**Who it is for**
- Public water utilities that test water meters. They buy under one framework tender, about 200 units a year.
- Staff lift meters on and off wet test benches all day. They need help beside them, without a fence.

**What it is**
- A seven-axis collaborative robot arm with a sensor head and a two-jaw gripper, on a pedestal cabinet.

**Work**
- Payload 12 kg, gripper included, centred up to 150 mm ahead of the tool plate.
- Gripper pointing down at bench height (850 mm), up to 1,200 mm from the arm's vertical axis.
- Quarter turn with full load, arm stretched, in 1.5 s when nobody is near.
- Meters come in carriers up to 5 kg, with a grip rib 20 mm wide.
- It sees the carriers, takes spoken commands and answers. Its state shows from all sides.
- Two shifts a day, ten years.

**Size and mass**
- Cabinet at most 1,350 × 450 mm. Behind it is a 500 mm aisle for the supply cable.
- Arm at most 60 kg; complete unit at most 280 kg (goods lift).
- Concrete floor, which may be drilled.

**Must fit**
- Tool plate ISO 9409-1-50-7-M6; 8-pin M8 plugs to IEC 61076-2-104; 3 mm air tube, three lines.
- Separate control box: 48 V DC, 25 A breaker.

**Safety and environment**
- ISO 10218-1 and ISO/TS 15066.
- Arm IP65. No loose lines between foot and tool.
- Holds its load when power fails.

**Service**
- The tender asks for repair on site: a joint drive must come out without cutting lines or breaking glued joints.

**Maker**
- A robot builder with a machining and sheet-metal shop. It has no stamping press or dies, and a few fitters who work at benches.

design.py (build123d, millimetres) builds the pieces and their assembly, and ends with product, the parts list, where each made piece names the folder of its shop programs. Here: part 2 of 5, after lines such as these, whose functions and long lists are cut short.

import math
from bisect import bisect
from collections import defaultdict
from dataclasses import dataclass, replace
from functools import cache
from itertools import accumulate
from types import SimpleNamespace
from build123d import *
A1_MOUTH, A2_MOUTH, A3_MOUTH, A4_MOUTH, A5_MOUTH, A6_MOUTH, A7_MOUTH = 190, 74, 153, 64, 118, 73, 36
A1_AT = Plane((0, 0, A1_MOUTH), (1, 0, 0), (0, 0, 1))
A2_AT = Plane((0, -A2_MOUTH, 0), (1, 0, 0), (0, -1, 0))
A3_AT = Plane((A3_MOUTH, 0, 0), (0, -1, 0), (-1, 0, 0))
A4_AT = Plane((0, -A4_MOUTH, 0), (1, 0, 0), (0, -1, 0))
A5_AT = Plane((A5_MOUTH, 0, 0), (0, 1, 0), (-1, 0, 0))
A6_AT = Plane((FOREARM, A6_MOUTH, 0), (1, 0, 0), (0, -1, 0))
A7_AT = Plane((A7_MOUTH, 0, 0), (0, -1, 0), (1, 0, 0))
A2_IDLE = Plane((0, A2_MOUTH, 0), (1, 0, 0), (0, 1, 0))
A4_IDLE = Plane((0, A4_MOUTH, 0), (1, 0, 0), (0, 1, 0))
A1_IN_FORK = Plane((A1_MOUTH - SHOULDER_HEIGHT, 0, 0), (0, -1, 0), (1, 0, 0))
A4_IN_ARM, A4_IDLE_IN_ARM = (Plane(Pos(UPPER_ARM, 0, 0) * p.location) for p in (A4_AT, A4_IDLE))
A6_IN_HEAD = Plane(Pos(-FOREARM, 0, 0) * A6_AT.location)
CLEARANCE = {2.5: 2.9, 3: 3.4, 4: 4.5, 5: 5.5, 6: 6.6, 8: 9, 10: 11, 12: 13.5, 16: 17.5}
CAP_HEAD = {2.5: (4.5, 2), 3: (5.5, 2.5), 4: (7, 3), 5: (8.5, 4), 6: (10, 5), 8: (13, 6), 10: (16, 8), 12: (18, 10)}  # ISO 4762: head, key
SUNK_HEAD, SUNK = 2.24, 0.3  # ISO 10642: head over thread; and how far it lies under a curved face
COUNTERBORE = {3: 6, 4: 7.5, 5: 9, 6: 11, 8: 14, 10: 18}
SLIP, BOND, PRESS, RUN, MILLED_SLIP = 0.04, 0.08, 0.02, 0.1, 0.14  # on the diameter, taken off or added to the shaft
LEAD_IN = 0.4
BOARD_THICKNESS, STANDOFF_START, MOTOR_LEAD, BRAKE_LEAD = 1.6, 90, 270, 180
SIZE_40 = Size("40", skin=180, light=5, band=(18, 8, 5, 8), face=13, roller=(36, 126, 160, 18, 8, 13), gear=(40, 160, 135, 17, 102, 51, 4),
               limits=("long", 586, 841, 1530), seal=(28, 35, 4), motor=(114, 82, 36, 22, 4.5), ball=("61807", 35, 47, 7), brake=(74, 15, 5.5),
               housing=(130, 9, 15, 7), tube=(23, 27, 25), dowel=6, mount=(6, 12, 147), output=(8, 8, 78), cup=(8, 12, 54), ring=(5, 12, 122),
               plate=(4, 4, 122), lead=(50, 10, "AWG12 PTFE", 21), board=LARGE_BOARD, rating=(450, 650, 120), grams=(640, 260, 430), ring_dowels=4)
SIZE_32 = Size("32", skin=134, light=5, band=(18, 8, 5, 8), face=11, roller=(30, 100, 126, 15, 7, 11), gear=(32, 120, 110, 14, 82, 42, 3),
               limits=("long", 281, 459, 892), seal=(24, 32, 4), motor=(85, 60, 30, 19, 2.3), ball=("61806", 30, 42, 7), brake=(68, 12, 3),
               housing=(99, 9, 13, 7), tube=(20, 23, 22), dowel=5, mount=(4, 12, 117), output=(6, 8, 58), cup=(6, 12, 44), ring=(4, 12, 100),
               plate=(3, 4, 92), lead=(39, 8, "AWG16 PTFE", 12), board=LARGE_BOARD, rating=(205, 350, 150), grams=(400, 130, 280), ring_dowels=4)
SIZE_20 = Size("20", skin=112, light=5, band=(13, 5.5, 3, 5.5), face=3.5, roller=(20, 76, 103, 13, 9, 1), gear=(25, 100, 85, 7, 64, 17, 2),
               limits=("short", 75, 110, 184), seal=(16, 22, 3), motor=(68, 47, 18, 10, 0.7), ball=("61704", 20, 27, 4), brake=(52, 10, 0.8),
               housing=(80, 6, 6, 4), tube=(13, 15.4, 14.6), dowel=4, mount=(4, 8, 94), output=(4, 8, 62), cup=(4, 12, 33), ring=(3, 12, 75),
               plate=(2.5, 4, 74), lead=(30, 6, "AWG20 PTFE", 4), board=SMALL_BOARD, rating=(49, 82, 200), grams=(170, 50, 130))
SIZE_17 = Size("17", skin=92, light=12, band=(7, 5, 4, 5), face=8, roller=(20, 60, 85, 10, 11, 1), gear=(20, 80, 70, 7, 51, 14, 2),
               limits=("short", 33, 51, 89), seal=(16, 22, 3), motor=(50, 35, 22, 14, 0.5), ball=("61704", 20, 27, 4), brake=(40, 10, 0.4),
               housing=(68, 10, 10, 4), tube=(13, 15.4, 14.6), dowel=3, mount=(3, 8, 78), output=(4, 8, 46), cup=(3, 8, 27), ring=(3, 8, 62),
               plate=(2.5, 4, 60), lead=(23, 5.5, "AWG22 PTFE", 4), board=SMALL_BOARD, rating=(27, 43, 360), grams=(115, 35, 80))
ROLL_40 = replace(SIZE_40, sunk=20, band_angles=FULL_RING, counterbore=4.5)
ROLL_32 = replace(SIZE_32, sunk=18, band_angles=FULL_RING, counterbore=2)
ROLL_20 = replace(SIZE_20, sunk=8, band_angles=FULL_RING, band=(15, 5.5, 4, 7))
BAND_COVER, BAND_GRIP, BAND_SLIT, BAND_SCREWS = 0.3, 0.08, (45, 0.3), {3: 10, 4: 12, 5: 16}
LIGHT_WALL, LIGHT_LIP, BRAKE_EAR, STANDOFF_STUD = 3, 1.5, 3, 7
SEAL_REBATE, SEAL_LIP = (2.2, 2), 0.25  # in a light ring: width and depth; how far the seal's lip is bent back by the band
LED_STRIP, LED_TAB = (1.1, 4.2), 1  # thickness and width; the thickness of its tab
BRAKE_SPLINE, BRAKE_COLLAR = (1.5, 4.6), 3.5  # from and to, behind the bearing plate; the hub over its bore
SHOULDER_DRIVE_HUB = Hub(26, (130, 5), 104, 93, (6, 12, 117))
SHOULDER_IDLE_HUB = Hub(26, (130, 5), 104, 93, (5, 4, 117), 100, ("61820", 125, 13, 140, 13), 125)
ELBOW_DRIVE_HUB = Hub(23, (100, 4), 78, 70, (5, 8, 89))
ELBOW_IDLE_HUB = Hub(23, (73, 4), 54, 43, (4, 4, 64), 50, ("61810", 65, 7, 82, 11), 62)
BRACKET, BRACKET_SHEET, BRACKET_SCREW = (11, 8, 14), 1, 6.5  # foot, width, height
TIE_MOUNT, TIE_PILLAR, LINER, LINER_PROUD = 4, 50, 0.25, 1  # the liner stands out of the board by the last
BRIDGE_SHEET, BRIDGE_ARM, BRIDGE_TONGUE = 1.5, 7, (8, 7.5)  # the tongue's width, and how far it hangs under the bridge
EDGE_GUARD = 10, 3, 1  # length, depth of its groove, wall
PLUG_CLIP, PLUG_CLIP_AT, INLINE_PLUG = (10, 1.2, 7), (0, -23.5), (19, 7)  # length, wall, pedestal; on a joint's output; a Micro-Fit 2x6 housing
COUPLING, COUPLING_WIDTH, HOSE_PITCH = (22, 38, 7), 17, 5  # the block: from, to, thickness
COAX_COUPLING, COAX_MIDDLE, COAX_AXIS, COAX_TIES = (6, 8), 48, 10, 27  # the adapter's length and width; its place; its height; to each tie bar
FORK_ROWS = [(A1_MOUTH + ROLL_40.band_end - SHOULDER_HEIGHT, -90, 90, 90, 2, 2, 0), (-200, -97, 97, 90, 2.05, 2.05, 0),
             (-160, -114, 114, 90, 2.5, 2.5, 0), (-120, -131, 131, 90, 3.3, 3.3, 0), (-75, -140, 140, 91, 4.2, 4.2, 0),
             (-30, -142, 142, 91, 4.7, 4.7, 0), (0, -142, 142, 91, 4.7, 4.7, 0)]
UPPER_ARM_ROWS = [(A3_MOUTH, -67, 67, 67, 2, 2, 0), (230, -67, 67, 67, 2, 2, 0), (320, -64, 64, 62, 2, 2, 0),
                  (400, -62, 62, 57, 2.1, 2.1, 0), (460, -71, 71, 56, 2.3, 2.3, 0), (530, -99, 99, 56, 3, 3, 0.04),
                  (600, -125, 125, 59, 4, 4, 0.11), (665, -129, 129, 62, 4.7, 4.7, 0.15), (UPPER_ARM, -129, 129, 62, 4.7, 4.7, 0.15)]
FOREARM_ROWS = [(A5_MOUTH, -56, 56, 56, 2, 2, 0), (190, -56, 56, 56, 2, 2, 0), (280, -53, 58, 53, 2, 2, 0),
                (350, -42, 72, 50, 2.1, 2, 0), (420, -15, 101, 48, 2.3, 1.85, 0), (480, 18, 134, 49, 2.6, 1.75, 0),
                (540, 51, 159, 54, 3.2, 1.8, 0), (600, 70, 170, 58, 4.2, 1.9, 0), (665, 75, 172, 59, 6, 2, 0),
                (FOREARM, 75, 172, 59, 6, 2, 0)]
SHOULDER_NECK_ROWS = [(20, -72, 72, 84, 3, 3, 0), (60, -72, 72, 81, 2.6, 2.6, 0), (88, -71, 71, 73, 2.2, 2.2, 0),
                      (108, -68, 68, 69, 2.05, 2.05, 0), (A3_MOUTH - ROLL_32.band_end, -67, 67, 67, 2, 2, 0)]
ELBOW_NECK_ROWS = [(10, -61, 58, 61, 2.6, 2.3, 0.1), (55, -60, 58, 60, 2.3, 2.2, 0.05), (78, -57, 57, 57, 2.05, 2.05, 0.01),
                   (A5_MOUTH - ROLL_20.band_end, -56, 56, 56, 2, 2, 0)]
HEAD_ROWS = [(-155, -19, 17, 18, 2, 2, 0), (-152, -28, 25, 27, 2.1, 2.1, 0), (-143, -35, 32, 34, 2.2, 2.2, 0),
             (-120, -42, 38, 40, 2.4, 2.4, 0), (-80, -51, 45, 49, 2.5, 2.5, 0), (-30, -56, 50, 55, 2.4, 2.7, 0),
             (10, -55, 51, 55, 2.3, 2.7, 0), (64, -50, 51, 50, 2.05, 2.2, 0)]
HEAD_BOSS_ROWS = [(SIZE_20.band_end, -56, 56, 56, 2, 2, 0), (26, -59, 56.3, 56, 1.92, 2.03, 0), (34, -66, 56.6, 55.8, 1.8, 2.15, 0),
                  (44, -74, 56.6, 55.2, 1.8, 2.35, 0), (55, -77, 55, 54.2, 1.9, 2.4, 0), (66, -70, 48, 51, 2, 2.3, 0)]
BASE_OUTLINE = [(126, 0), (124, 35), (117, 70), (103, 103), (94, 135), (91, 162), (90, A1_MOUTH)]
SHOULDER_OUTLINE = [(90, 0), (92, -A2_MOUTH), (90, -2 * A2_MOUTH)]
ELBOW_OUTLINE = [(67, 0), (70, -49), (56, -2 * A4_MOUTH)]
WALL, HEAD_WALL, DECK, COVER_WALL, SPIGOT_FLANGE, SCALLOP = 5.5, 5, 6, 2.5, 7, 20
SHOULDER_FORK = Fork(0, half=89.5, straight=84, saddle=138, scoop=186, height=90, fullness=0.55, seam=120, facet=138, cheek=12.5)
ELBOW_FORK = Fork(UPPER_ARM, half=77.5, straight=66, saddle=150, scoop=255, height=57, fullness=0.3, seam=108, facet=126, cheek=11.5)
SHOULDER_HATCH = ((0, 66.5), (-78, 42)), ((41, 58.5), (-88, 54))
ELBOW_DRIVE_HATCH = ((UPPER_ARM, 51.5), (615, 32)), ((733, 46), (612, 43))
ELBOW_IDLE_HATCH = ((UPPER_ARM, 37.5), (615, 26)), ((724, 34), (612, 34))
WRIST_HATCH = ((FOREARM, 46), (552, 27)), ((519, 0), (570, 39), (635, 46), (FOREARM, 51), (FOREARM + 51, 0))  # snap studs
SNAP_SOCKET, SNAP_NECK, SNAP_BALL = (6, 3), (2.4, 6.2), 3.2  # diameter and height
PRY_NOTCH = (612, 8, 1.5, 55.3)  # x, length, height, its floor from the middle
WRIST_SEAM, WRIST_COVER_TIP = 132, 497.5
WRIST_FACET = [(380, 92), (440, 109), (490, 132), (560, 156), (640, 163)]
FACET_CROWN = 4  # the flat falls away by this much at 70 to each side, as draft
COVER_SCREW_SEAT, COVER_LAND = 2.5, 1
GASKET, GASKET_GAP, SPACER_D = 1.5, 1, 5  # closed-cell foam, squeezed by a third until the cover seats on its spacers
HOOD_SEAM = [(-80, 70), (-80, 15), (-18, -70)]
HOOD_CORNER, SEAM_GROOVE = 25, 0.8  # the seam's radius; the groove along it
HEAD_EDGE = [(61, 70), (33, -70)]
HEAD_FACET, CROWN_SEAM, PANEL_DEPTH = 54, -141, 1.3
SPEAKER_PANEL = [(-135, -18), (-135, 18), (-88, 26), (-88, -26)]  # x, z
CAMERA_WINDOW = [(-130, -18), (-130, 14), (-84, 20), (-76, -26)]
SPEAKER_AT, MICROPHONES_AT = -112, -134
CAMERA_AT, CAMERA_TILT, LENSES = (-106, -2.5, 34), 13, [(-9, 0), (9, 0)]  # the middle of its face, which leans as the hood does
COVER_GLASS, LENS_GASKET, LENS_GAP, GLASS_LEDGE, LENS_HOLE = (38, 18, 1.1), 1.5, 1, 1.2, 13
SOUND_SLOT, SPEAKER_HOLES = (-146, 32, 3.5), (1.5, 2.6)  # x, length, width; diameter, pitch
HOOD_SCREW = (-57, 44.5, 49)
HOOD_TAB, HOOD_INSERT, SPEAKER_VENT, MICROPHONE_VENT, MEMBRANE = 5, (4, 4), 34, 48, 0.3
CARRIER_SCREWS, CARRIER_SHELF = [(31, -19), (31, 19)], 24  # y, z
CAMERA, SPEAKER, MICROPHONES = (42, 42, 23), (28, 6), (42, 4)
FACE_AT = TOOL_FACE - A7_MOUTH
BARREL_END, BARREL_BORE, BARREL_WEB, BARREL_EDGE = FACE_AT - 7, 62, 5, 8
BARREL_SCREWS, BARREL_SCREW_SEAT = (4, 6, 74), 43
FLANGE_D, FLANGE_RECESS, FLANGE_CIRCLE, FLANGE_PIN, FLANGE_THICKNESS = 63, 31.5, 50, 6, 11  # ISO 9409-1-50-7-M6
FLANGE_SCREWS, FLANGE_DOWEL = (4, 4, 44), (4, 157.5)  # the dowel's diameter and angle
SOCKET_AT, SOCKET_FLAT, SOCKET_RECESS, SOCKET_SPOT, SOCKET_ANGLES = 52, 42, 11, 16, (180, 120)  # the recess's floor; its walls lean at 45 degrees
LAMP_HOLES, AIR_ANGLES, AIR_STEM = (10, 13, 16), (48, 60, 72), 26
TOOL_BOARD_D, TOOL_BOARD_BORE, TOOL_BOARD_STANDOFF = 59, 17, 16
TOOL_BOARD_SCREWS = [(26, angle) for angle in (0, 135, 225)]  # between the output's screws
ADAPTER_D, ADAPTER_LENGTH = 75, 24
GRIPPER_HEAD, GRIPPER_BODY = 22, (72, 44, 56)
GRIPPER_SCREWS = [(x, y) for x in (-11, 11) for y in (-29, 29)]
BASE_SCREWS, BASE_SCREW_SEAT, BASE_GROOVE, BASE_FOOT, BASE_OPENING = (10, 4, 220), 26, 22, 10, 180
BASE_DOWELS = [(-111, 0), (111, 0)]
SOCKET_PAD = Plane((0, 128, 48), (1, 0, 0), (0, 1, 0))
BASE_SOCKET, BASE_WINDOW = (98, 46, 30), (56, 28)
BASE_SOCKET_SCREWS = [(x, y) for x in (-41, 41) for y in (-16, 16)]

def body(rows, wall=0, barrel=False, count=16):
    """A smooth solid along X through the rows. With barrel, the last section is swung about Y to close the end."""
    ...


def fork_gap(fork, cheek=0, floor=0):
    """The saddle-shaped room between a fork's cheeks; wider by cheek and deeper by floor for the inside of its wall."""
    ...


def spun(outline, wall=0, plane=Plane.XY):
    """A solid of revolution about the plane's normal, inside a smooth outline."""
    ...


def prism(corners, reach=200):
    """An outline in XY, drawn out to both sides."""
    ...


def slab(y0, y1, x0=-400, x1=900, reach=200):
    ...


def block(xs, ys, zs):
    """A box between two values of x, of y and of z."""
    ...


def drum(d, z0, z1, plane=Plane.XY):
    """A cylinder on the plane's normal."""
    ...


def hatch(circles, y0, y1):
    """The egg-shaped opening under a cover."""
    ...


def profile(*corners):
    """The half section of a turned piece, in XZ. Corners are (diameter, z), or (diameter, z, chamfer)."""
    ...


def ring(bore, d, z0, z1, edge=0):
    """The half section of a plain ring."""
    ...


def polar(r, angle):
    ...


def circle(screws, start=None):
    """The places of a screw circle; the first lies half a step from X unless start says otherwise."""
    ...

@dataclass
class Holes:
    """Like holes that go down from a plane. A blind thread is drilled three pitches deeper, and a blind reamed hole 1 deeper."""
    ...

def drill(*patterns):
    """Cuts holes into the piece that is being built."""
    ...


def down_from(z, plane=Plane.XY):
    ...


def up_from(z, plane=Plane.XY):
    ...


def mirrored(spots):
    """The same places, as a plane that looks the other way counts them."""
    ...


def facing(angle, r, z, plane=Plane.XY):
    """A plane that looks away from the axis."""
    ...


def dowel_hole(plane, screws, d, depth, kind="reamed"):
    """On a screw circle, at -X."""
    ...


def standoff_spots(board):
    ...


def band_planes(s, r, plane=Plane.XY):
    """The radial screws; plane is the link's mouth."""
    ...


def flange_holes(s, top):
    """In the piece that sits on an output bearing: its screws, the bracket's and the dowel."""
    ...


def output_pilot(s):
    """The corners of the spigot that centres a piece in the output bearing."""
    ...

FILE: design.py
def make_rotor(s):
    d, bore, top, bottom = s.motor[1] - 1.2, s.ball[1] + 2, s.rotor_at, s.rotor_at - s.motor[3]
    with BuildPart() as rotor:
        revolve(ring(bore, d, bottom, top, 0.5))
        if d - bore > 20:
            revolve(ring(bore + 6, d - 11, bottom, top - 3), mode=Mode.SUBTRACT)
        with BuildSketch(down_from(top)):
            with PolarLocations(d / 2, 10):
                Rectangle(4, 1.5)
        extrude(amount=bottom - top, mode=Mode.SUBTRACT)
    return rotor.part


def make_ball_ring(bore, d, width, outer):
    """One ring of a sealed ball bearing, standing on z = 0; the seals and the balls, drawn as one bead, go with the outer ring."""
    split = bore + 0.4 * (d - bore) + RUN * outer
    groove, rim = split - 0.15 * (d - bore), d if outer else bore
    with BuildPart() as race:
        revolve(profile((rim, 0, 0.3), (rim, width, 0.3), (split, width, 0.3), (split, 0.75 * width), (groove, 0.65 * width),
                        (groove, 0.35 * width), (split, 0.25 * width), (split, 0, 0.3)))
    return race.part


def make_brake(s):
    d, top, bore = s.brake[0], s.plate_end, s.ball[1] + 7
    with BuildPart() as brake:
        with BuildSketch(down_from(top)):
            with PolarLocations(s.board.circle / 4, 3, STANDOFF_START):
                SlotCenterToCenter(s.board.circle / 2, 7)
        extrude(amount=-BRAKE_EAR)
        add(drum(d, top, s.brake_end))
        add([drum(bore, top, s.brake_end), drum(d - 6, top - 1.8, top - 4.2)], mode=Mode.SUBTRACT)
        drill(Holes(down_from(top), standoff_spots(s.board), CLEARANCE[s.board.screw], BRAKE_EAR))
    return brake.part


def brake_spline(s, play=0):
    """The twelve teeth on which the disc slides."""
    root = s.ball[1] - 1 + BRAKE_COLLAR
    with BuildSketch() as teeth:
        Circle((root + play) / 2)
        with PolarLocations(root / 2, 12):
            Rectangle(2.6 + play, 3 + play)
    return teeth.sketch


def make_brake_hub(s):
    bore, (start, end) = s.ball[1] - 1, BRAKE_SPLINE
    with BuildPart() as hub:
        extrude(down_from(s.plate_end - start) * brake_spline(s), start - end)
        add(drum(bore + BRAKE_COLLAR, s.plate_end - end, s.brake_end + 3))
        add(drum(bore, s.plate_end, s.brake_end), mode=Mode.SUBTRACT)
    return hub.part


def make_brake_disc(s):
    top = s.plate_end - 2
    with BuildPart() as disc:
        add(drum(s.brake[0] - 8, top, top - 2))
        extrude(down_from(top) * brake_spline(s, RUN), -2, mode=Mode.SUBTRACT)
    return disc.part


def encoder_tracks(board):
    """The radii at which the output's and the motor's rings are read."""
    return board.bore / 2 + 4.5, board.bore / 2 + 10.5


def make_motor_encoder_ring(s):
    """Sits on the brake's hub, against the end of its teeth."""
    bore, track, z, top = s.ball[1] - 1 + BRAKE_COLLAR + SLIP, 2 * encoder_tracks(s.board)[1], s.brake_end, s.plate_end - BRAKE_SPLINE[1]
    recess = [(track - 5, z - 3), (track - 5, z - 1), (bore, z - 1)] if track - 5 > bore else [(bore, z - 3)]
    with BuildPart() as coded:
        revolve(profile((bore, top, 0.3), (bore + 3, top), (bore + 3, z - 0.4), (track + 4, z - 0.4), (track + 4, z - 3), *recess))
    return coded.part


def make_output_encoder_ring(s):
    """Its hub is pressed on the cable tube, up to the shoulder."""
    bore, d, z = s.tube[2], 2 * encoder_tracks(s.board)[0] + 5, s.brake_end
    with BuildPart() as coded:
        revolve(profile((bore, z + 2), (bore + 3, z + 2), (bore + 3, z - 1.9), (d, z - 1.9), (d, z - 3), (bore, z - 3)))
    return coded.part


def make_led_strip(s):
    d, z = s.skin - 2 * LIGHT_WALL - BOND, s.rim + 0.5
    with BuildPart() as strip:
        revolve(ring(d - 2 * LED_STRIP[0], d, z, z + LED_STRIP[1]))
        add(block((s.mount[2] / 2 - 2, d / 2 - 0.5), (-3, 3), (z, z + LED_TAB)))
    return strip.part


def make_liner(bore, z0, z1):
    """A thin sleeve that keeps twisting wires and hoses off the metal of a bore."""
    with BuildPart() as liner:
        revolve(ring(bore - SLIP - 2 * LINER, bore - SLIP, z0, z1))
    return liner.part


def make_tube_liner(s):
    """It goes on through the drive board, so that nothing touches the edge of its hole."""
    return make_liner(s.tube[0], s.board_top - LINER_PROUD, s.face + 2)


def make_hub_liner(hub):
    return make_liner(hub.bore, hub.bearing_at, hub.seat + hub.flange[1] - 1)


def make_bracket_sleeve():
    """Covers the cut edges of a cable bracket's upright."""
    _, width, height = BRACKET
    with BuildPart() as sleeve:
        for wall, mode in ((LINER, Mode.ADD), (0, Mode.SUBTRACT)):
            add(block((-wall, BRACKET_SHEET + wall), (-width / 2 - wall, width / 2 + wall), (3 * BRACKET_SHEET, height + wall)), mode=mode)
    return sleeve.part


def make_lead_bush(s):
    with BuildPart() as bush:
        revolve(ring(s.lead[1] - 1, s.lead[1] - BOND, s.plate_end, s.end - 0.2))
    return bush.part


def make_gap_seal(s):
    """Its foot is bonded in the light ring; a thin lip lies on the band with about 0.02 N a millimetre, and keeps spray out."""
    bore, floor, tip = s.skin - 2 * LIGHT_WALL, s.light - SEAL_REBATE[1], s.band_start + SEAL_LIP
    with BuildPart() as seal:
        revolve(profile((bore, floor), (bore + 2 * SEAL_REBATE[0], floor), (bore + 2 * SEAL_REBATE[0], floor + 0.8), (bore + 1.2, floor + 0.8),
                        (bore + 4, tip - 0.2), (bore + 3.6, tip), (bore, floor + 0.8)))
    return seal.part


def make_standoff(d, length):
    with BuildPart() as standoff:
        with BuildSketch():
            RegularPolygon((d + 2.5) / 2, 6, major_radius=False)
        extrude(amount=length)
        add(drum(d, -STANDOFF_STUD, 0))
        add(drum(d, length - 6, length), mode=Mode.SUBTRACT)
    return standoff.part


def make_screw(d, length, countersunk=False):
    head, key = CAP_HEAD[d]
    top = [(d, (1 - SUNK_HEAD) * d / 2), (SUNK_HEAD * d, 0), (0, 0)] if countersunk else [(d, 0), (head, 0), (head, d, 0.08 * d), (0, d)]
    with BuildPart() as screw:
        revolve(profile((0, -length), (d, -length, 0.12 * d), *top))
        with BuildSketch(down_from(top[-1][1])):
            RegularPolygon(key / 2, 6, major_radius=False)
        extrude(amount=-0.55 * d, mode=Mode.SUBTRACT)
    return screw.part


def make_cover_spacer():
    with BuildPart() as spacer:
        revolve(ring(3.2, SPACER_D, 0, GASKET_GAP))
    return spacer.part


def make_snap_stud():
    neck, z = SNAP_NECK
    with BuildPart() as stud:
        with BuildSketch():
            RegularPolygon(2, 6, major_radius=False)
        extrude(amount=1.5)
        revolve(profile((0, -5), (3, -5, 0.3), (3, 0), (neck, 0), (neck, z - 0.05), (SNAP_BALL, z + 0.35), (SNAP_BALL, z + 0.6), (SNAP_BALL / 2, z + 1.4), (0, z + 1.4)))
    return stud.part


def make_snap_socket():
    """Four fingers close under the stud's ball; its end stands on the deck, and sets the gasket's squeeze."""
    (d, height), (neck, z) = SNAP_SOCKET, SNAP_NECK
    with BuildPart() as socket:
        revolve(profile((d - 1.2, 0), (d - BOND, 0), (d - BOND, height), (neck + 1.3, z), (neck + RUN, z), (d - 1.2, height)))
        with BuildSketch(down_from(height)):
            Rectangle(d, 0.5)
            Rectangle(0.5, d)
        extrude(amount=z, mode=Mode.SUBTRACT)
    return socket.part


def make_edge_guard():
    """Grips a cut edge of a cable bridge, which runs along X."""
    length, groove, wall = EDGE_GUARD
    with BuildPart() as guard:
        with BuildSketch(Plane.YZ):
            with Locations(((wall - groove) / 2, 0)):
                RectangleRounded(groove + wall, BRIDGE_SHEET + 2 * wall, 0.8 * wall)
            Rectangle(groove, BRIDGE_SHEET, align=(Align.MAX, Align.CENTER), mode=Mode.SUBTRACT)
        extrude(amount=length / 2, both=True)
    return guard.part


def make_bridge_sleeve():
    """Covers the cut edges of a cable bridge's tongue, whose face is y = 0, and gives the ties their grip."""
    width, drop = BRIDGE_TONGUE
    with BuildPart() as sleeve:
        for wall, mode in ((LINER, Mode.ADD), (0, Mode.SUBTRACT)):
            add(block((-width / 2 - wall, width / 2 + wall), (-BRIDGE_SHEET - wall, wall), (BRIDGE_SHEET, drop + wall)), mode=mode)
    return sleeve.part


def make_plug_clip():
    """Holds an inline pair of power plugs, and the data pair in a bay over it; they slide in from the ends."""
    (length, wall, pedestal), (width, height) = PLUG_CLIP, INLINE_PLUG
    bays = (width / 2, pedestal), (height / 2, pedestal + height + wall)
    with BuildPart() as clip:
        add([block((-length / 2, length / 2), (-half - wall, half + wall), (0, z + height + wall)) for half, z in bays])
        add([block((-length, length), (-half, half), (z, z + height)) for half, z in bays], mode=Mode.SUBTRACT)
    return clip.part


def make_tie_mount():
    with BuildPart() as mount:
        add([block((-6, 6), (-6, 6), (0, 1)), block((-4, 4), (-2.5, 2.5), (1, TIE_MOUNT))])
        add(block((-2, 2), (-3, 3), (1, TIE_MOUNT - 1.2)), mode=Mode.SUBTRACT)
    return mount.part


def make_hose_coupling():
    """Its tongue is bonded under a deck, and its block stands in the hatch."""
    start, end, t = COUPLING
    with BuildPart() as coupling:
        add([block((-6, start), (-6, 6), (0, 1.5)), block((start, end), (-COUPLING_WIDTH / 2, COUPLING_WIDTH / 2), (0, t))])
        drill(Holes(Plane.YZ.offset(end), [(k * HOSE_PITCH, t / 2 + 0.5) for k in (-1, 0, 1)], 2, end - start))
    return coupling.part


def make_coax_coupling():
    """Two jacks back to back on a rail, with a tie bar behind each plug. Its saddle clips onto the hose coupling, and pulls off by hand."""
    (length, width), rail = COAX_COUPLING, (4, 5.5)
    across, saddle, grip = (-width / 2, width / 2), [COUPLING[1] - COAX_MIDDLE - x for x in (0, 12)], COUPLING_WIDTH / 2 - SLIP
    with BuildPart() as coupling:
        add(block((-COAX_TIES - 3, COAX_TIES + 3), across, rail))
        add([block(saddle, across, (0, rail[0])), block(saddle, (-grip - 1.2, grip + 1.2), (-COUPLING[2], 1.5))])
        add(block(saddle, (-grip, grip), (-COUPLING[2], 0)), mode=Mode.SUBTRACT)
        add(block((-length / 2, length / 2), across, (rail[1], COAX_AXIS + 3)))
        for x in (-COAX_TIES, COAX_TIES):
            add(block((x - 3, x + 3), (-1.5, 1.5), (rail[1], COAX_AXIS - 0.8)))
            add(block((x - 1.5, x + 1.5), across, (rail[1], COAX_AXIS - 2.5)), mode=Mode.SUBTRACT)
    return coupling.part


def make_hood_insert():
    d, length = HOOD_INSERT
    with BuildPart() as insert:
        revolve(ring(3, d, -length, 0))
    return insert.part


def make_pin(d, length, edge):
    with BuildPart() as pin:
        revolve(profile((0, 0), (d, 0, edge), (d, length, edge), (0, length)))
    return pin.part


def make_dowel(d):
    return make_pin(d, dowel_length(d), 0.1 * d)


def make_band_screw(d):
    return make_screw(d, BAND_SCREWS[d], countersunk=True)


# ================================================================ cast links
def seat_steps(s):
    """The bores that take a drive and its light ring: diameter and depth"""
    return [(s.skin - LIGHT_WALL, LIGHT_LIP + 0.2), (s.roller[2] + 0.6, -s.link_seat), (s.housing[0], -s.seat_end)]


def closed_link(s):
    """Upper arm and forearm have no hatch near their first drive, which so goes in with all its leads plugged."""
    return s in (ROLL_32, ROLL_20)


def lead_scallop(s):
    """The middle of the notch by which the light's lead passes the seat of a closed link."""
    return s.mount[2] / 2 + 3 - SCALLOP / 2


def seat_holes(s, at):
    top, depth = down_from(s.link_seat, at), s.link_seat - s.seat_end
    lead = [] if closed_link(s) else [Holes(top, [(s.mount[2] / 2, 0)], CLEARANCE[s.mount[0]], depth)]
    return [Holes(top, circle(s.mount), s.mount[0], depth, "tapped"), dowel_hole(top, s.mount, s.dowel, depth), *lead]


def bore_steps(steps, at):
    """Bores the piece that is being built."""
    for d, depth in steps:
        add(drum(d, -depth, 0, at), mode=Mode.SUBTRACT)


def cut_seat(s, at):
    bore_steps(seat_steps(s), at)
    if closed_link(s):
        drill(Holes(down_from(s.link_seat, at), [(lead_scallop(s), 0)], SCALLOP, s.link_seat - s.seat_end))
        add(block((0, lead_scallop(s)), (-SCALLOP / 2, SCALLOP / 2), (s.seat_end, s.link_seat)).moved(at.location), mode=Mode.SUBTRACT)
    drill(*seat_holes(s, at))


def sleeve(s, at):
    """The metal that stays round a drive's seat."""
    return drum(s.skin + 6, s.seat_end, 30, at)


def spigot_bore(s, at):
    return drum(s.spigot_bore, s.band_floor, s.band_end + SPIGOT_FLANGE + 1, at)


def spigot_holes(s, at):
    return [Holes(plane, [(0, 0)], s.band[2], s.band[3] + 0.5, "tapped") for plane in band_planes(s, s.spigot / 2, at)]


def add_spigot(s, at):
    """The end of a link that stands in an output flange"""
    bore, d, end = s.spigot_bore, s.spigot - MILLED_SLIP, s.band_floor + 0.5
    revolve(profile((bore, end), (d, end, 0.5), (d, s.band_end + 1), (bore, s.band_end + 1)).moved(at.location), Axis(at.origin, at.z_dir))
    add([hole for holes in spigot_holes(s, at) for hole in holes.solids()], mode=Mode.SUBTRACT)


def deck_plane(y, x=0):
    """The face that a cover lies on."""
    return Plane((x, y, 0), (1, 0, 0), (0, math.copysign(1, y), 0))


def cover_spots(opening):
    return [(x, way * z) for x, z in opening[1] for way in ((1, -1) if z else (1,))]


def deck_holes(opening, y):
    return Holes(deck_plane(y), cover_spots(opening), 3, DECK + 2, "blind tapped")


def cheek_steps(fork, hub, at):
    """The seat and the bore of a hub, from the deck."""
    return [(hub.flange[0] + 1, fork.seam - abs(at.origin.Y) - hub.seat), (hub.neck, fork.seam - fork.half + 1)]


def cheek_holes(fork, hub, at):
    """For a hub's screws, and a drive hub's dowel."""
    top, depth = down_from(hub.seat, at), abs(at.origin.Y) + hub.seat - fork.half
    return [Holes(top, circle(hub.screws), hub.screws[0], depth, "tapped"), *[dowel_hole(top, hub.screws, hub.screws[0], depth)] * (not hub.bearing)]


SHOULDER_CHEEKS = [(-1, SHOULDER_DRIVE_HUB, A2_AT, SHOULDER_HATCH), (1, SHOULDER_IDLE_HUB, A2_IDLE, SHOULDER_HATCH)]
ELBOW_CHEEKS = [(-1, ELBOW_DRIVE_HUB, A4_IN_ARM, ELBOW_DRIVE_HATCH), (1, ELBOW_IDLE_HUB, A4_IDLE_IN_ARM, ELBOW_IDLE_HATCH)]


def cut_cheeks(fork, cheeks):
    for side, hub, at, opening in cheeks:
        bore_steps(cheek_steps(fork, hub, at), deck_plane(side * fork.seam, fork.axis))
        drill(*cheek_holes(fork, hub, at), deck_holes(opening, side * fork.seam))


def fork_outside(rows, fork, stock=0):
    with BuildPart() as outside:
        add(body(rows, barrel=True))
        add(slab(-fork.seam - stock, fork.seam + stock), mode=Mode.INTERSECT)
        add(fork_gap(fork), mode=Mode.SUBTRACT)
    return outside.part


def fork_room(rows, fork, cheeks):
    with BuildPart() as room:
        add(body(rows, WALL, barrel=True))
        add(slab(DECK - fork.seam, fork.seam - DECK), mode=Mode.INTERSECT)
        add(fork_gap(fork, fork.cheek, WALL + 1), mode=Mode.SUBTRACT)
        for side, _, _, opening in cheeks:
            add(hatch(opening[0], side * (fork.seam - DECK - 1), side * (fork.seam + 1)))
    return room.part


def base_grooves(wall=0, floor=BASE_SCREW_SEAT + 2):
    """The four grooves over the foot screws; they widen upward."""
    r, grooves = BASE_SCREWS[2] / 2, []
    for angle in range(45, 360, 90):
        rims = []
        for z in (floor, A1_MOUTH - 40):
            half = BASE_GROOVE / 2 + wall + (z - BASE_SCREW_SEAT) * 0.02
            a, b, c, d = (r, half, z), (r, -half, z), (r + 30, -half - 4, z), (r + 30, half + 4, z)
            rims.append(Wire([Edge.make_three_point_arc(a, (r - half, 0, z), b), Edge.make_line(b, c), Edge.make_line(c, d), Edge.make_line(d, a)]))
        grooves.append(Solid.make_loft(rims, ruled=True).rotate(Axis.Z, angle))
    return grooves


def socket_pad(wall=0, stock=0, lean=0):
    """The flat on the back of the base that carries the socket."""
    half, y, top = BASE_SOCKET[0] / 2 + 4 - wall, SOCKET_PAD.origin.Y + stock - 2 * wall, SOCKET_PAD.origin.Z + BASE_SOCKET[1] / 2 + 3 - wall
    return Solid.make_loft([Wire.make_polygon([(-w, 60, z), (w, 60, z), (w, out, z), (-w, out, z)]) for w, out, z in ((half + 2, y + lean, 0), (half, y, top))], ruled=True)


def base_outside(stock=0, lean=0):
    with BuildPart() as outside:
        add(spun(BASE_OUTLINE))
        add(socket_pad(0, stock, lean))
        add(base_grooves(), mode=Mode.SUBTRACT)
    return outside.part


def base_room():
    with BuildPart() as room:
        add(spun(BASE_OUTLINE, WALL + 0.5))
        add(socket_pad(WALL))
        add(base_grooves(WALL, -1), mode=Mode.SUBTRACT)
        add(drum(300, BASE_FOOT, A1_MOUTH + ROLL_40.seat_end), mode=Mode.INTERSECT)
        add(drum(BASE_OPENING, -1, BASE_FOOT + 1))
    return room.part


def base_holes():
    return {"foot": Holes(down_from(BASE_SCREW_SEAT), circle(BASE_SCREWS), CLEARANCE[10], BASE_SCREW_SEAT),
            "spot faces": Holes(down_from(BASE_SCREW_SEAT + 2), circle(BASE_SCREWS), COUNTERBORE[10], 2, "flat"),
            "dowels": Holes(up_from(0), BASE_DOWELS, 8, BASE_FOOT, "reamed"),
            "socket": Holes(SOCKET_PAD, BASE_SOCKET_SCREWS, 4, 2 * WALL, "tapped"),
            "earth": Holes(up_from(ROLL_40.seat_end, A1_AT), [(0, -80)], 4, 9, "blind tapped")}


def make_base():
    with BuildPart() as base:
        add(base_outside())
        add(base_room(), mode=Mode.SUBTRACT)
        cut_seat(ROLL_40, A1_AT)
        with BuildSketch(SOCKET_PAD):
            SlotOverall(*BASE_WINDOW)
        extrude(amount=-2 * WALL - 1, mode=Mode.SUBTRACT)
        drill(*base_holes().values())
    return base.part


def shoulder_fork_room():
    with BuildPart() as room:
        add(fork_room(FORK_ROWS, SHOULDER_FORK, SHOULDER_CHEEKS))
        split(bisect_by=A1_IN_FORK.offset(ROLL_40.band_end + SPIGOT_FLANGE))
        add(spigot_bore(ROLL_40, A1_IN_FORK))
    return room.part


def make_shoulder_fork():
    with BuildPart() as fork:
        add(fork_outside(FORK_ROWS, SHOULDER_FORK))
        add(shoulder_fork_room(), mode=Mode.SUBTRACT)
        add_spigot(ROLL_40, A1_IN_FORK)
        cut_cheeks(SHOULDER_FORK, SHOULDER_CHEEKS)
    return fork.part


# A joint body: its barrel and neck, its drive, its idle side, and the drive that stands on its neck
SHOULDER = SimpleNamespace(outline=SHOULDER_OUTLINE, neck=SHOULDER_NECK_ROWS, size=SIZE_40, at=A2_AT,
                           idle=A2_IDLE, hub=SHOULDER_IDLE_HUB, idle_size=SIZE_40, next_size=ROLL_32, next_at=A3_AT)
ELBOW = SimpleNamespace(outline=ELBOW_OUTLINE, neck=ELBOW_NECK_ROWS, size=SIZE_32, at=A4_AT,
                        idle=A4_IDLE, hub=ELBOW_IDLE_HUB, idle_size=SIZE_20, next_size=ROLL_20, next_at=A5_AT)


def joint_body_outside(b):
    with BuildPart() as outside:
        add(spun(b.outline, 0, b.at))
        add(body(b.neck, count=8))
    return outside.part


def joint_body_room(b):
    with BuildPart() as room:
        add(spun(b.outline, WALL, b.at))
        add(body(b.neck, WALL + 1, count=8))
        split(bisect_by=b.next_at.offset(b.next_size.band_end + SPIGOT_FLANGE))
        split(bisect_by=b.idle.offset(-WALL), keep=Keep.BOTTOM)
        add(sleeve(b.size, b.at), mode=Mode.SUBTRACT)
        add(spigot_bore(b.next_size, b.next_at))
        if b.hub.from_inside:
            add(drum(b.hub.bearing[1] + 5, -WALL - 1, b.hub.bearing_at, b.idle))
    return room.part


def idle_lead_hole(b):
    return Holes(b.idle, [(b.idle_size.mount[2] / 2 + 0.5, 0)], 5, WALL)


def idle_bores(hub):
    """What is bored from the idle side: diameter, and depth under the boss's face."""
    _, bearing, _, _, out = hub.bearing
    if hub.from_inside:
        return [(hub.seal, out - hub.bearing_at + 1)]
    return [(bearing - 4, out + WALL + 1), (bearing + BOND, out - hub.bearing_at)]


def make_joint_body(b):
    _, bearing, width, boss, out = b.hub.bearing
    with BuildPart() as joint_body:
        add(joint_body_outside(b))
        bore_steps(seat_steps(b.idle_size)[:1], b.idle)
        add(drum(boss - BOND, -3, out, b.idle))
        add(joint_body_room(b), mode=Mode.SUBTRACT)
        add_spigot(b.next_size, b.next_at)
        cut_seat(b.size, b.at)
        bore_steps(idle_bores(b.hub), b.idle.offset(out))
        if b.hub.from_inside:
            add(drum(bearing + BOND, b.hub.bearing_at - 1, b.hub.bearing_at + width, b.idle), mode=Mode.SUBTRACT)
        drill(idle_lead_hole(b))
    return joint_body.part


def make_shoulder_body():
    return make_joint_body(SHOULDER)


def make_elbow_body():
    return make_joint_body(ELBOW)


def upper_arm_room():
    with BuildPart() as room:
        add(fork_room(UPPER_ARM_ROWS, ELBOW_FORK, ELBOW_CHEEKS))
        split(bisect_by=A3_AT.offset(ROLL_32.seat_end), keep=Keep.BOTTOM)
    return room.part


def make_upper_arm():
    with BuildPart() as arm:
        add(fork_outside(UPPER_ARM_ROWS, ELBOW_FORK))
        add(upper_arm_room(), mode=Mode.SUBTRACT)
        cut_seat(ROLL_32, A3_AT)
        cut_cheeks(ELBOW_FORK, ELBOW_CHEEKS)
    return arm.part


def beyond_facet(wall=0):
    """What the long flat on the forearm's back takes away."""
    points = [Vector(x, y - wall, 0) for x, y in WRIST_FACET]
    corners = [points[-1], points[-1] + Vector(200, 0, 0), points[-1] + Vector(200, 50, 0), points[0] + Vector(0, 120, 0), points[0]]
    curve = Edge.make_spline(points, [Vector(1, 0.2, 0), Vector(1, 0, 0)])
    rim = Wire([curve, *(Edge.make_line(a, b) for a, b in zip(corners, corners[1:]))])
    return Solid.make_loft([rim.translate((0, -FACET_CROWN * abs(way), 70 * way)) for way in (-1, 0, 1)])


@cache
def forearm_skin(wall=0):
    with BuildPart() as skin:
        add(body(FOREARM_ROWS, wall, barrel=True))
        add(beyond_facet(wall), mode=Mode.SUBTRACT)
    return skin.part


def forearm_outside(stock=0):
    with BuildPart() as outside:
        add(forearm_skin())
        add(slab(WRIST_SEAM + stock, 200), mode=Mode.SUBTRACT)
        add(drum(SIZE_20.skin, -35, 0, A6_AT))
    return outside.part


def forearm_room():
    with BuildPart() as room:
        add(forearm_skin(WALL))
        add(slab(WRIST_SEAM - DECK, 200), mode=Mode.SUBTRACT)
        split(bisect_by=A5_AT.offset(ROLL_20.seat_end), keep=Keep.BOTTOM)
        add(drum(SIZE_20.skin, SIZE_20.seat_end, 10, A6_AT), mode=Mode.SUBTRACT)
        add(hatch(WRIST_HATCH[0], A6_MOUTH - SIZE_20.seat_end, WRIST_SEAM + 1))
    return room.part


def make_forearm():
    with BuildPart() as arm:
        add(forearm_outside())
        add(forearm_room(), mode=Mode.SUBTRACT)
        cut_seat(ROLL_20, A5_AT)
        cut_seat(SIZE_20, A6_AT)
        drill(deck_holes(WRIST_HATCH, WRIST_SEAM))
    return arm.part

@cache
def head_skin(wall=0):
    return body(HEAD_ROWS, wall, count=26)


def hood_side(shift=0):
    """All that lies beyond the hood's seam."""
    sharp = Face(Wire.make_polygon([(x - shift, y, -100) for x, y in [*HOOD_SEAM, (-250, -70), (-250, 70)]]))
    return Solid.extrude(sharp.fillet_2d(HOOD_CORNER, [v for v in sharp.vertices() if v.Y == HOOD_SEAM[1][1]]), (0, 0, 200))


def head_outside(stock=0):
    with BuildPart() as outside:
        add(head_skin())
        add(slab(-80, 80, reach=HEAD_FACET), mode=Mode.INTERSECT)
        add(body(HEAD_BOSS_ROWS, count=12).moved(Pos(0, A6_MOUTH) * Rot(0, 0, -90)))
        add([hood_side(stock), prism([(x + stock, y) for x, y in [*HEAD_EDGE, (99, -70), (99, 70)]])], mode=Mode.SUBTRACT)
    return outside.part


def head_room():
    x, pad, _ = HOOD_SCREW
    seam = HOOD_SEAM[0][0]
    with BuildPart() as room:
        add(head_skin(HEAD_WALL))
        add(drum(SIZE_20.spigot_bore, SIZE_20.band_floor, 55, A6_IN_HEAD))
        add([drum(89, SIZE_17.seat_end, 40, A7_AT), drum(102, SIZE_17.seat_end + 18, 40, A7_AT),
             block((A7_MOUTH + SIZE_17.seat_end, 80), (-70, 30), (-70, 70))], mode=Mode.SUBTRACT)
        add(block((A7_MOUTH + SIZE_17.seat_end + 18, 80), (0, 48), (-70, 70)), mode=Mode.SUBTRACT)
        add([block((seam - 20, x + 10), (-9, 9), (way * pad, way * 70)) for way in (1, -1)], mode=Mode.SUBTRACT)
        add(block((seam - 20, seam + 8), (CARRIER_SHELF, 70), (-70, 70)), mode=Mode.SUBTRACT)
    return room.part


def hood_screw_planes(z):
    return [Plane((HOOD_SCREW[0], 0, way * z), (1, 0, 0), (0, 0, way)) for way in (1, -1)]


def head_side_holes():
    _, pad, seat = HOOD_SCREW
    return [Holes(plane, [(0, 0)], d, depth, kind) for d, depth, kind in ((6.5, HEAD_FACET - seat, "flat"), (3.4, HEAD_FACET - pad, "through"))
            for plane in hood_screw_planes(HEAD_FACET)]


def carrier_holes():
    return Holes(Plane((HOOD_SEAM[0][0], 0, 0), (0, 1, 0), (-1, 0, 0)), CARRIER_SCREWS, 3, 8, "tapped")


def make_head_housing():
    with BuildPart() as head:
        add(head_outside())
        add(head_room(), mode=Mode.SUBTRACT)
        add_spigot(SIZE_20, A6_IN_HEAD)
        add(drum(SIZE_17.skin + 2, 0, 40, A7_AT), mode=Mode.SUBTRACT)
        cut_seat(SIZE_17, A7_AT)
        drill(*head_side_holes(), carrier_holes())
    return head.part


# ================================================================ covers
@dataclass
class Cover:
    """A moulded shell with its rim at y: its outside, the room in it, and the opening that it shuts."""
    outside: Solid
    room: Solid
    opening: tuple
    y: float
    post = SPACER_D  # what stands in the gasket's holes

    def at_screws(self, *corners):
        cone = Solid.revolve(profile((0, corners[0][1]), *corners, (0, corners[-1][1])), 360, Axis.Z)
        return [cone.moved(place) for place in deck_holes(self.opening, self.y).places()]

    def wells(self):
        return self.at_screws((CLEARANCE[3], 0), (CLEARANCE[3], COVER_SCREW_SEAT), (6.2, COVER_SCREW_SEAT), (7.6, 42))

    def hollow(self):
        return self.room - self.at_screws((9.6, 0), (11.1, 42))


class SnapCover(Cover):
    """No screw shows: its bosses hold sockets that snap over studs, and a notch in its rim takes a blade."""
    post = SNAP_SOCKET[0]

    def wells(self):
        return []

    def hollow(self):
        (d, height), (x, length, rise, floor) = SNAP_SOCKET, PRY_NOTCH
        seat = height - GASKET_GAP
        notch = block((x - length / 2, x + length / 2), (self.y, self.y + rise), (floor, 70)) & self.outside
        cores = [core & self.room for core in self.at_screws((d - 1.6, seat), (d - 2.4, 42))]
        return self.room - self.at_screws((9.6, 0), (11.1, 42)) + self.at_screws((d, 0), (d, seat), (d - 1.4, 7)) + cores + notch


def cheek_cover(rows, fork, opening, side):
    shapes, land, rim = [], Vector(0, side * COVER_LAND, 0), side * (fork.seam + GASKET_GAP)
    for wall in (0, COVER_WALL):
        dome = body(rows, wall, barrel=True) & slab(rim, side * (fork.facet - COVER_LAND - wall))
        shapes.append(dome.translate(land) + Solid.extrude(max(dome.faces().filter_by(Axis.Y), key=lambda face: face.area), land))
    return Cover(*shapes, opening, rim)


def shoulder_cover():
    return cheek_cover(FORK_ROWS, SHOULDER_FORK, SHOULDER_HATCH, 1)


def elbow_drive_cover():
    return cheek_cover(UPPER_ARM_ROWS, ELBOW_FORK, ELBOW_DRIVE_HATCH, -1)


def elbow_idle_cover():
    return cheek_cover(UPPER_ARM_ROWS, ELBOW_FORK, ELBOW_IDLE_HATCH, 1)


def wrist_cover():
    rim = WRIST_SEAM + GASKET_GAP
    return SnapCover(*(forearm_skin(wall) & slab(rim, 200, WRIST_COVER_TIP + 2 * wall) for wall in (0, COVER_WALL)), WRIST_HATCH, rim)


def make_cover(shell):
    with BuildPart() as cover:
        add(shell.outside)
        add([*shell.hollow().solids(), *shell.wells()], mode=Mode.SUBTRACT)
    return cover.part


def make_gasket(shell):
    """It reaches from the opening to the cover's outline, which it follows in arcs."""
    rim = min(shell.outside.faces().filter_by(Axis.Y), key=lambda face: abs(face.center().Y)).outer_wire()
    arcs, to_flat = [], deck_plane(shell.y).location.inverse()
    for edge in rim.moved(to_flat).edges():
        count = math.ceil(edge.length / 20)
        arcs += [Edge.make_line(edge @ 0, edge @ 1)] if edge.length - (edge @ 1 - edge @ 0).length < 0.001 else [
            Edge.make_three_point_arc(*(edge @ ((k + t) / count) for t in (0, 0.5, 1))) for k in range(count)]
    with BuildPart() as gasket:
        extrude(Face(Wire(arcs)), GASKET, dir=(0, 0, 1))
        add(hatch(shell.opening[0], shell.y - 2 * GASKET, shell.y + 2 * GASKET).moved(to_flat), mode=Mode.SUBTRACT)
        drill(Holes(down_from(GASKET), cover_spots(shell.opening), shell.post, GASKET))
    return gasket.part


SPEAKER_SIDE = Plane((0, 20, 0), (1, 0, 0), (0, 1, 0))
CAMERA_SIDE = Plane.XY.offset(20)
MICROPHONE_SPOTS = circle((0, 4, MICROPHONES[0] - 8))
CROWN_PLANE = Plane((CROWN_SEAM, 0, 0), (0, 1, 0), (-1, 0, 0))


def panel_prism(corners, plane, smaller=0):
    with BuildPart() as shape:
        with BuildSketch(plane) as outline:
            Polygon(*corners[::-1], align=None)
            fillet(outline.vertices(), 8)
            if smaller:
                offset(amount=-smaller)
        extrude(amount=50, dir=plane.z_dir)
    return shape.part


def inlay(corners, plane, depth, smaller=0):
    """What lies inside a panel's outline, from so deep under the hood's face outward."""
    with BuildPart() as shape:
        add(panel_prism(corners, plane, smaller))
        add(head_skin(depth), mode=Mode.SUBTRACT)
    return shape.part


def glass_boss(play=0):
    length, width, _ = COVER_GLASS
    with BuildPart() as boss:
        with BuildSketch(CAMERA_FACE.offset(LENS_GAP)):
            RectangleRounded(length + 4 + play, width + 7 + play, 4)
        extrude(amount=15)
    return boss.part


def make_hood():
    x, pad, _ = HOOD_SCREW
    seam = HOOD_SEAM[0][0]
    with BuildPart() as hood:
        add(head_skin())
        add(hood_side(), mode=Mode.INTERSECT)
        split(bisect_by=Plane.YZ.offset(CROWN_SEAM))
        add(head_skin(COVER_WALL + 0.5), mode=Mode.SUBTRACT)
        add(slab(-65, 65, -100, 0, 90) - hood_side(SEAM_GROOVE) - head_skin(SEAM_GROOVE), mode=Mode.SUBTRACT)
        for corners, plane in ((SPEAKER_PANEL, SPEAKER_SIDE), (CAMERA_WINDOW, CAMERA_SIDE)):
            add(inlay(corners, plane, PANEL_DEPTH), mode=Mode.SUBTRACT)
            add(panel_prism(corners, plane, 3), mode=Mode.SUBTRACT)
        add(glass_boss(0.6), mode=Mode.SUBTRACT)
        for way in (1, -1):
            add(block((seam + 3, x + 6), (-6, 6), (way * (pad - HOOD_TAB), way * (pad - 0.1))))
            add(block((seam - 1, seam + 6), (-6, 6), (way * (pad - HOOD_TAB), way * 70)) & head_skin(PANEL_DEPTH + 0.5))
        add(block((CROWN_SEAM, CROWN_SEAM + 2), (-70, 70), (-70, 70)) & head_skin(COVER_WALL))
        drill(Holes(CROWN_PLANE, MICROPHONE_SPOTS, 6, 2), *(Holes(plane, [(0, 0)], HOOD_INSERT[0], HOOD_TAB) for plane in hood_screw_planes(pad)))
    return hood.part


def make_microphone_vent():
    """Lies on the four ports under the slotted crown. Its pores pass sound but no water, and are not drawn"""
    with BuildPart() as vent:
        add(drum(MICROPHONE_VENT, 0, MEMBRANE))
    return vent.part


def make_speaker_vent():
    """Lies behind the panel's holes; its pores are not drawn"""
    with BuildPart() as vent:
        add(drum(SPEAKER_VENT, 0, 50, SPEAKER_SIDE).translate((SPEAKER_AT, 0, 0)))
        add(head_skin(PANEL_DEPTH - 0.08), mode=Mode.INTERSECT)
        add(head_skin(PANEL_DEPTH - 0.08 + MEMBRANE), mode=Mode.SUBTRACT)
    return vent.part


def make_crown():
    x, length, width = SOUND_SLOT
    with BuildPart() as hollow:
        add(head_skin(COVER_WALL))
        split(bisect_by=Plane.YZ.offset(HEAD_ROWS[0][0] + COVER_WALL))
    with BuildPart() as crown:
        add(head_skin())
        split(bisect_by=Plane.YZ.offset(CROWN_SEAM), keep=Keep.BOTTOM)
        add(hollow.part, mode=Mode.SUBTRACT)
        with BuildSketch(*(facing(angle, 20, x, Plane.YZ) for angle in range(45, 360, 90))):
            SlotOverall(length, width)
        extrude(amount=25, mode=Mode.SUBTRACT)
    return crown.part


def make_speaker_panel():
    d, pitch = SPEAKER_HOLES
    with BuildPart() as panel:
        add(inlay(SPEAKER_PANEL, SPEAKER_SIDE, PANEL_DEPTH - 0.08, 0.4))
        add(head_skin(), mode=Mode.INTERSECT)
        with BuildSketch(SPEAKER_SIDE):
            with Locations(*(p.position + Vector(SPEAKER_AT, 0) for p in HexLocations(pitch / 2, 13, 13).local_locations if p.position.length < SPEAKER[0] / 2)):
                Circle(d / 2)
        extrude(amount=40, mode=Mode.SUBTRACT)
    return panel.part


def make_camera_window():
    """The dark panel frames a flat glass just before the lenses; behind the glass each lens has a hole of its own, and before it the frame flares."""
    length, width, thickness = COVER_GLASS
    with BuildPart() as window:
        add(inlay(CAMERA_WINDOW, CAMERA_SIDE, PANEL_DEPTH - 0.08, 0.4))
        add(head_skin(), mode=Mode.INTERSECT)
        add(glass_boss() & head_skin(PANEL_DEPTH / 2))
        for z, flare in ((0, 0), (thickness, 0), (10, 1)):
            with BuildSketch(GLASS_SEAT.offset(z)):
                RectangleRounded(length + 0.4 + 2 * flare, width + 0.4 + 6 * flare, 3.2)
        loft(ruled=True, mode=Mode.SUBTRACT)
        drill(Holes(GLASS_SEAT, LENSES, LENS_HOLE, GLASS_LEDGE))
    return window.part


def make_cover_glass():
    with BuildPart() as glass:
        with BuildSketch():
            RectangleRounded(*COVER_GLASS[:2], 3)
        extrude(amount=COVER_GLASS[2])
    return glass.part


def make_lens_gasket():
    """Black foam round each lens, against stray light; drawn free."""
    with BuildPart() as gasket:
        with BuildSketch():
            RectangleRounded(*COVER_GLASS[:2], 3)
            with Locations(*LENSES):
                Circle(LENS_HOLE / 2, mode=Mode.SUBTRACT)
        extrude(amount=LENS_GASKET)
    return gasket.part


# ================================================================ sensors in the hood
CAMERA_FACE = Plane(Pos(*CAMERA_AT) * Rot(0, -CAMERA_TILT, 0))
CAMERA_PLANE, GLASS_SEAT = CAMERA_FACE.offset(-CAMERA[2]), CAMERA_FACE.offset(LENS_GAP + GLASS_LEDGE)
SPEAKER_PLANE = Plane((SPEAKER_AT, 25, 0), (1, 0, 0), (0, 1, 0))
MICROPHONE_PLANE = Plane((MICROPHONES_AT, 0, 0), (0, 1, 0), (-1, 0, 0))
CAMERA_SCREWS, CARRIER_FOOT = [(0, -10), (0, 10)], 4
LINK_JACK, LINK_TIE = -18, -110  # z of the camera link's jack on the microphone array; x of the bar that its line is tied to


def make_sensor_carrier():
    foot = HOOD_SEAM[0][0]
    with BuildPart() as carrier:
        add(block((foot, foot - CARRIER_FOOT), (22, 35), (-23, 23)))
        add(block((foot, MICROPHONES_AT), (22, 25), (-18, 18)))
        add(block((-CAMERA[0] / 2, 17), (-18, 24 - CAMERA_AT[1]), (-3, 0)).moved(CAMERA_PLANE.location))
        add([block((LINK_TIE + x, LINK_TIE + 12), (-2, y), (LINK_JACK + 0.8, LINK_JACK + 4)) for x, y in ((-3, 2), (6, 22))])
        add(drum(MICROPHONES[0] + 4, -3, 0, MICROPHONE_PLANE))
        add(block((MICROPHONES_AT - 1, MICROPHONES_AT + 4), (-15, 15), (-30, -6)), mode=Mode.SUBTRACT)
        drill(Holes(carrier_holes().plane.offset(CARRIER_FOOT), CARRIER_SCREWS, CLEARANCE[3], CARRIER_FOOT),
              Holes(CAMERA_PLANE, CAMERA_SCREWS, CLEARANCE[3], 3))
    return carrier.part


def camera_holes():
    return Holes(up_from(0), CAMERA_SCREWS, 3, 6, "tapped")


def make_camera():
    with BuildPart() as camera:
        with BuildSketch():
            RectangleRounded(*CAMERA[:2], 6)
        extrude(amount=CAMERA[2])
        drill(camera_holes(), Holes(down_from(CAMERA[2]), LENSES, 9, 1, "flat"))
    return camera.part


def make_speaker():
    d, height = SPEAKER
    with BuildPart() as speaker:
        revolve(profile((0, 0), (d - 8, 0), (d - 8, 3), (d, 4), (d, height), (d - 3, height), (8, height - 1.5), (0, height - 1)))
    return speaker.part


def make_microphones():
    with BuildPart() as array:
        add(drum(MICROPHONES[0], 0, BOARD_THICKNESS))
        with BuildSketch():
            with Locations(*MICROPHONE_SPOTS):
                Rectangle(4, 3)
            Rectangle(10, 10)
        extrude(amount=MICROPHONES[1])
    return array.part


# ================================================================ tool end
WRIST_DISC_TOP = SIZE_17.band_end
TOOL_BOARD_AT = WRIST_DISC_TOP + TOOL_BOARD_STANDOFF
FLANGE_BACK = FACE_AT - FLANGE_THICKNESS
BARREL_ROOF = FLANGE_BACK - BARREL_WEB
GRIPPER_AT = FACE_AT + ADAPTER_LENGTH
GRIPPER_END = GRIPPER_HEAD + GRIPPER_BODY[2]


def wrist_disc_holes():
    s, top = SIZE_17, down_from(WRIST_DISC_TOP)
    return [Holes(top, [polar(*spot) for spot in TOOL_BOARD_SCREWS], 2.5, WRIST_DISC_TOP - s.face, "tapped"), Holes(top, circle(BARREL_SCREWS), 4, s.band[0], "tapped"),
            dowel_hole(top, BARREL_SCREWS, s.dowel, s.band[0]), *flange_holes(s, WRIST_DISC_TOP)]


def make_wrist_disc():
    """The output flange of A7, inside the barrel"""
    s = SIZE_17
    with BuildPart() as disc:
        revolve(profile(*output_pilot(s), (s.mount[2] - 9, s.face), (s.mount[2] - 9, s.band_start), (s.spigot - SLIP, s.band_start),
                        (s.spigot - SLIP, WRIST_DISC_TOP, 0.6), (s.tube[0] + 2, WRIST_DISC_TOP, 1.5)))
        drill(*wrist_disc_holes())
    return disc.part


def socket_planes():
    return [facing(angle, SOCKET_FLAT, SOCKET_AT) for angle in SOCKET_ANGLES]


def air_planes(sunk=0):
    """On the barrel's bevel."""
    middle = BARREL_EDGE / 2
    return [Plane(facing(angle, SIZE_17.skin / 2 - middle, BARREL_END - middle).location * Rot(-45, 0, 0)).offset(-sunk) for angle in AIR_ANGLES]


def barrel_end_holes():
    return [Holes(down_from(BARREL_END), circle(BARREL_SCREWS), COUNTERBORE[4], BARREL_END - BARREL_SCREW_SEAT, "flat"),
            Holes(down_from(BARREL_SCREW_SEAT), circle(BARREL_SCREWS), CLEARANCE[4], BARREL_SCREW_SEAT - WRIST_DISC_TOP),
            Holes(down_from(FLANGE_BACK), circle(FLANGE_SCREWS, 22.5), CLEARANCE[4], BARREL_WEB),
            Holes(down_from(FLANGE_BACK), [(0, 0)], 10, BARREL_WEB, "tapped")]


def barrel_dowel_holes():
    """They clock the barrel on the wrist disc, and the tool flange in the barrel."""
    return [dowel_hole(up_from(WRIST_DISC_TOP), BARREL_SCREWS, SIZE_17.dowel, SIZE_17.dowel + 1, "blind reamed"),
            Holes(up_from(BARREL_ROOF), mirrored([polar(FLANGE_SCREWS[2] / 2, FLANGE_DOWEL[1])]), FLANGE_DOWEL[0], BARREL_WEB, "reamed")]


def barrel_side_holes(plane):
    wall, sunk = SOCKET_FLAT - BARREL_BORE / 2, SIZE_17.skin / 2 - SOCKET_FLAT
    return [Holes(plane.offset(sunk), [(0, 0)], SOCKET_SPOT, sunk, "flat"), Holes(plane, [(0, 0)], 10, wall + 1, "tapped"),
            Holes(plane, [(-x, 0) for x in LAMP_HOLES], 2, 2, "flat")]


def air_holes():
    return [Holes(plane, [(0, 0)], 3, 17, "tapped") for plane in air_planes()]


def make_tool_barrel():
    s = SIZE_17
    with BuildPart() as barrel:
        revolve(profile((s.spigot, s.band_start, LEAD_IN), (s.skin, s.band_start, 0.3), (s.skin, BARREL_END - BARREL_EDGE, 2),
                        (s.skin - 2 * BARREL_EDGE, BARREL_END, 2), (FLANGE_D + RUN, BARREL_END, LEAD_IN), (FLANGE_D + RUN, FLANGE_BACK), (0, FLANGE_BACK),
                        (0, BARREL_ROOF), (BARREL_BORE, BARREL_ROOF), (BARREL_BORE, WRIST_DISC_TOP), (s.spigot, WRIST_DISC_TOP)))
        with BuildSketch(*socket_planes()):
            Rectangle(40, SOCKET_RECESS)
        extrude(amount=5, taper=-45, mode=Mode.SUBTRACT)
        drill(*barrel_end_holes(), *barrel_dowel_holes(), *air_holes(), *(holes for plane in socket_planes() for holes in barrel_side_holes(plane)))
    return barrel.part


def tool_flange_holes():
    """ISO 9409-1-50-7-M6: seven threads and the pin hole; then the flange's own screws and dowel, from behind."""
    pin, *threads = circle((6, 8, FLANGE_CIRCLE), 0)
    return [Holes(down_from(FACE_AT), threads, 6, FLANGE_THICKNESS, "tapped"), Holes(down_from(FACE_AT), [pin], FLANGE_PIN, FLANGE_THICKNESS, "reamed"),
            Holes(up_from(FLANGE_BACK), mirrored(circle(FLANGE_SCREWS, 22.5)), 4, 6, "blind tapped"),
            replace(barrel_dowel_holes()[1], plane=up_from(FLANGE_BACK), depth=6, kind="blind reamed")]


def make_tool_flange():
    with BuildPart() as flange:
        revolve(profile((18, FLANGE_BACK), (FLANGE_D - SLIP / 2, FLANGE_BACK, 0.6), (FLANGE_D - SLIP / 2, FACE_AT, 0.6),
                        (FLANGE_RECESS, FACE_AT, 0.5), (FLANGE_RECESS, FACE_AT - 6), (18, FACE_AT - 6)))
        drill(*tool_flange_holes())
    return flange.part


def make_tool_board():
    with BuildPart() as bare:
        with BuildSketch():
            Circle(TOOL_BOARD_D / 2)
            Circle(TOOL_BOARD_BORE / 2, mode=Mode.SUBTRACT)
            with Locations(*(polar(*spot) for spot in TOOL_BOARD_SCREWS)):
                Circle(1.35, mode=Mode.SUBTRACT)
        extrude(amount=BOARD_THICKNESS)
    return bare.part


def make_tool_socket():
    """M8, eight pins, A-coded, to IEC 61076-2-104."""
    with BuildPart() as socket:
        with BuildSketch():
            RegularPolygon(6.2, 6, major_radius=False)
        extrude(amount=2.5)
        add([drum(10, -8, 0), drum(8, 0, 7)])
        drill(Holes(down_from(7), [(0, 0)], 6.4, 1, "flat"), Holes(down_from(6), [(0, 0), *circle((0, 7, 4))], 0.8, 3, "flat"))
    return socket.part


def make_air_port():
    """Its stem passes the tapped hole, and stands far enough into the barrel for 9 of hose to go over two barbs."""
    barbs = [corner for z in (-AIR_STEM, 3 - AIR_STEM) for corner in ((2, z), (2.45, z + 2.2), (2, z + 2.2))]
    with BuildPart() as port:
        revolve(profile((1.3, -AIR_STEM), *barbs, (2, 9 - AIR_STEM), (2.4, 9 - AIR_STEM), (2.4, -3), (3, -3), (3, 0), (5.6, 0), (5.6, 5.5, 0.4),
                        (4.4, 5.5), (4.4, 7), (6.4, 7), (6.4, 8), (3, 8), (3, 1), (1.3, 1)))
        with BuildSketch():
            RegularPolygon(3, 6, major_radius=False)
            Circle(2, mode=Mode.SUBTRACT)
        extrude(amount=3)
    return port.part


def adapter_holes():
    top, screws = down_from(GRIPPER_AT), circle((6, 4, FLANGE_CIRCLE))
    return [Holes(top, screws, COUNTERBORE[6], ADAPTER_LENGTH - 8, "flat"), Holes(down_from(FACE_AT + 8), screws, CLEARANCE[6], 8),
            Holes(top, GRIPPER_SCREWS, 4, 10, "blind tapped"), Holes(top, [(FLANGE_CIRCLE / 2, 0)], FLANGE_PIN, ADAPTER_LENGTH, "reamed")]


def make_gripper_adapter():
    with BuildPart() as adapter:
        revolve(profile((22, FACE_AT - 4), (FLANGE_RECESS - SLIP, FACE_AT - 4, LEAD_IN), (FLANGE_RECESS - SLIP, FACE_AT), (ADAPTER_D, FACE_AT, 2),
                        (ADAPTER_D, GRIPPER_AT, 1), (FLANGE_RECESS, GRIPPER_AT, LEAD_IN), (FLANGE_RECESS, FACE_AT + 6), (22, FACE_AT + 6)))
        drill(*adapter_holes())
    return adapter.part
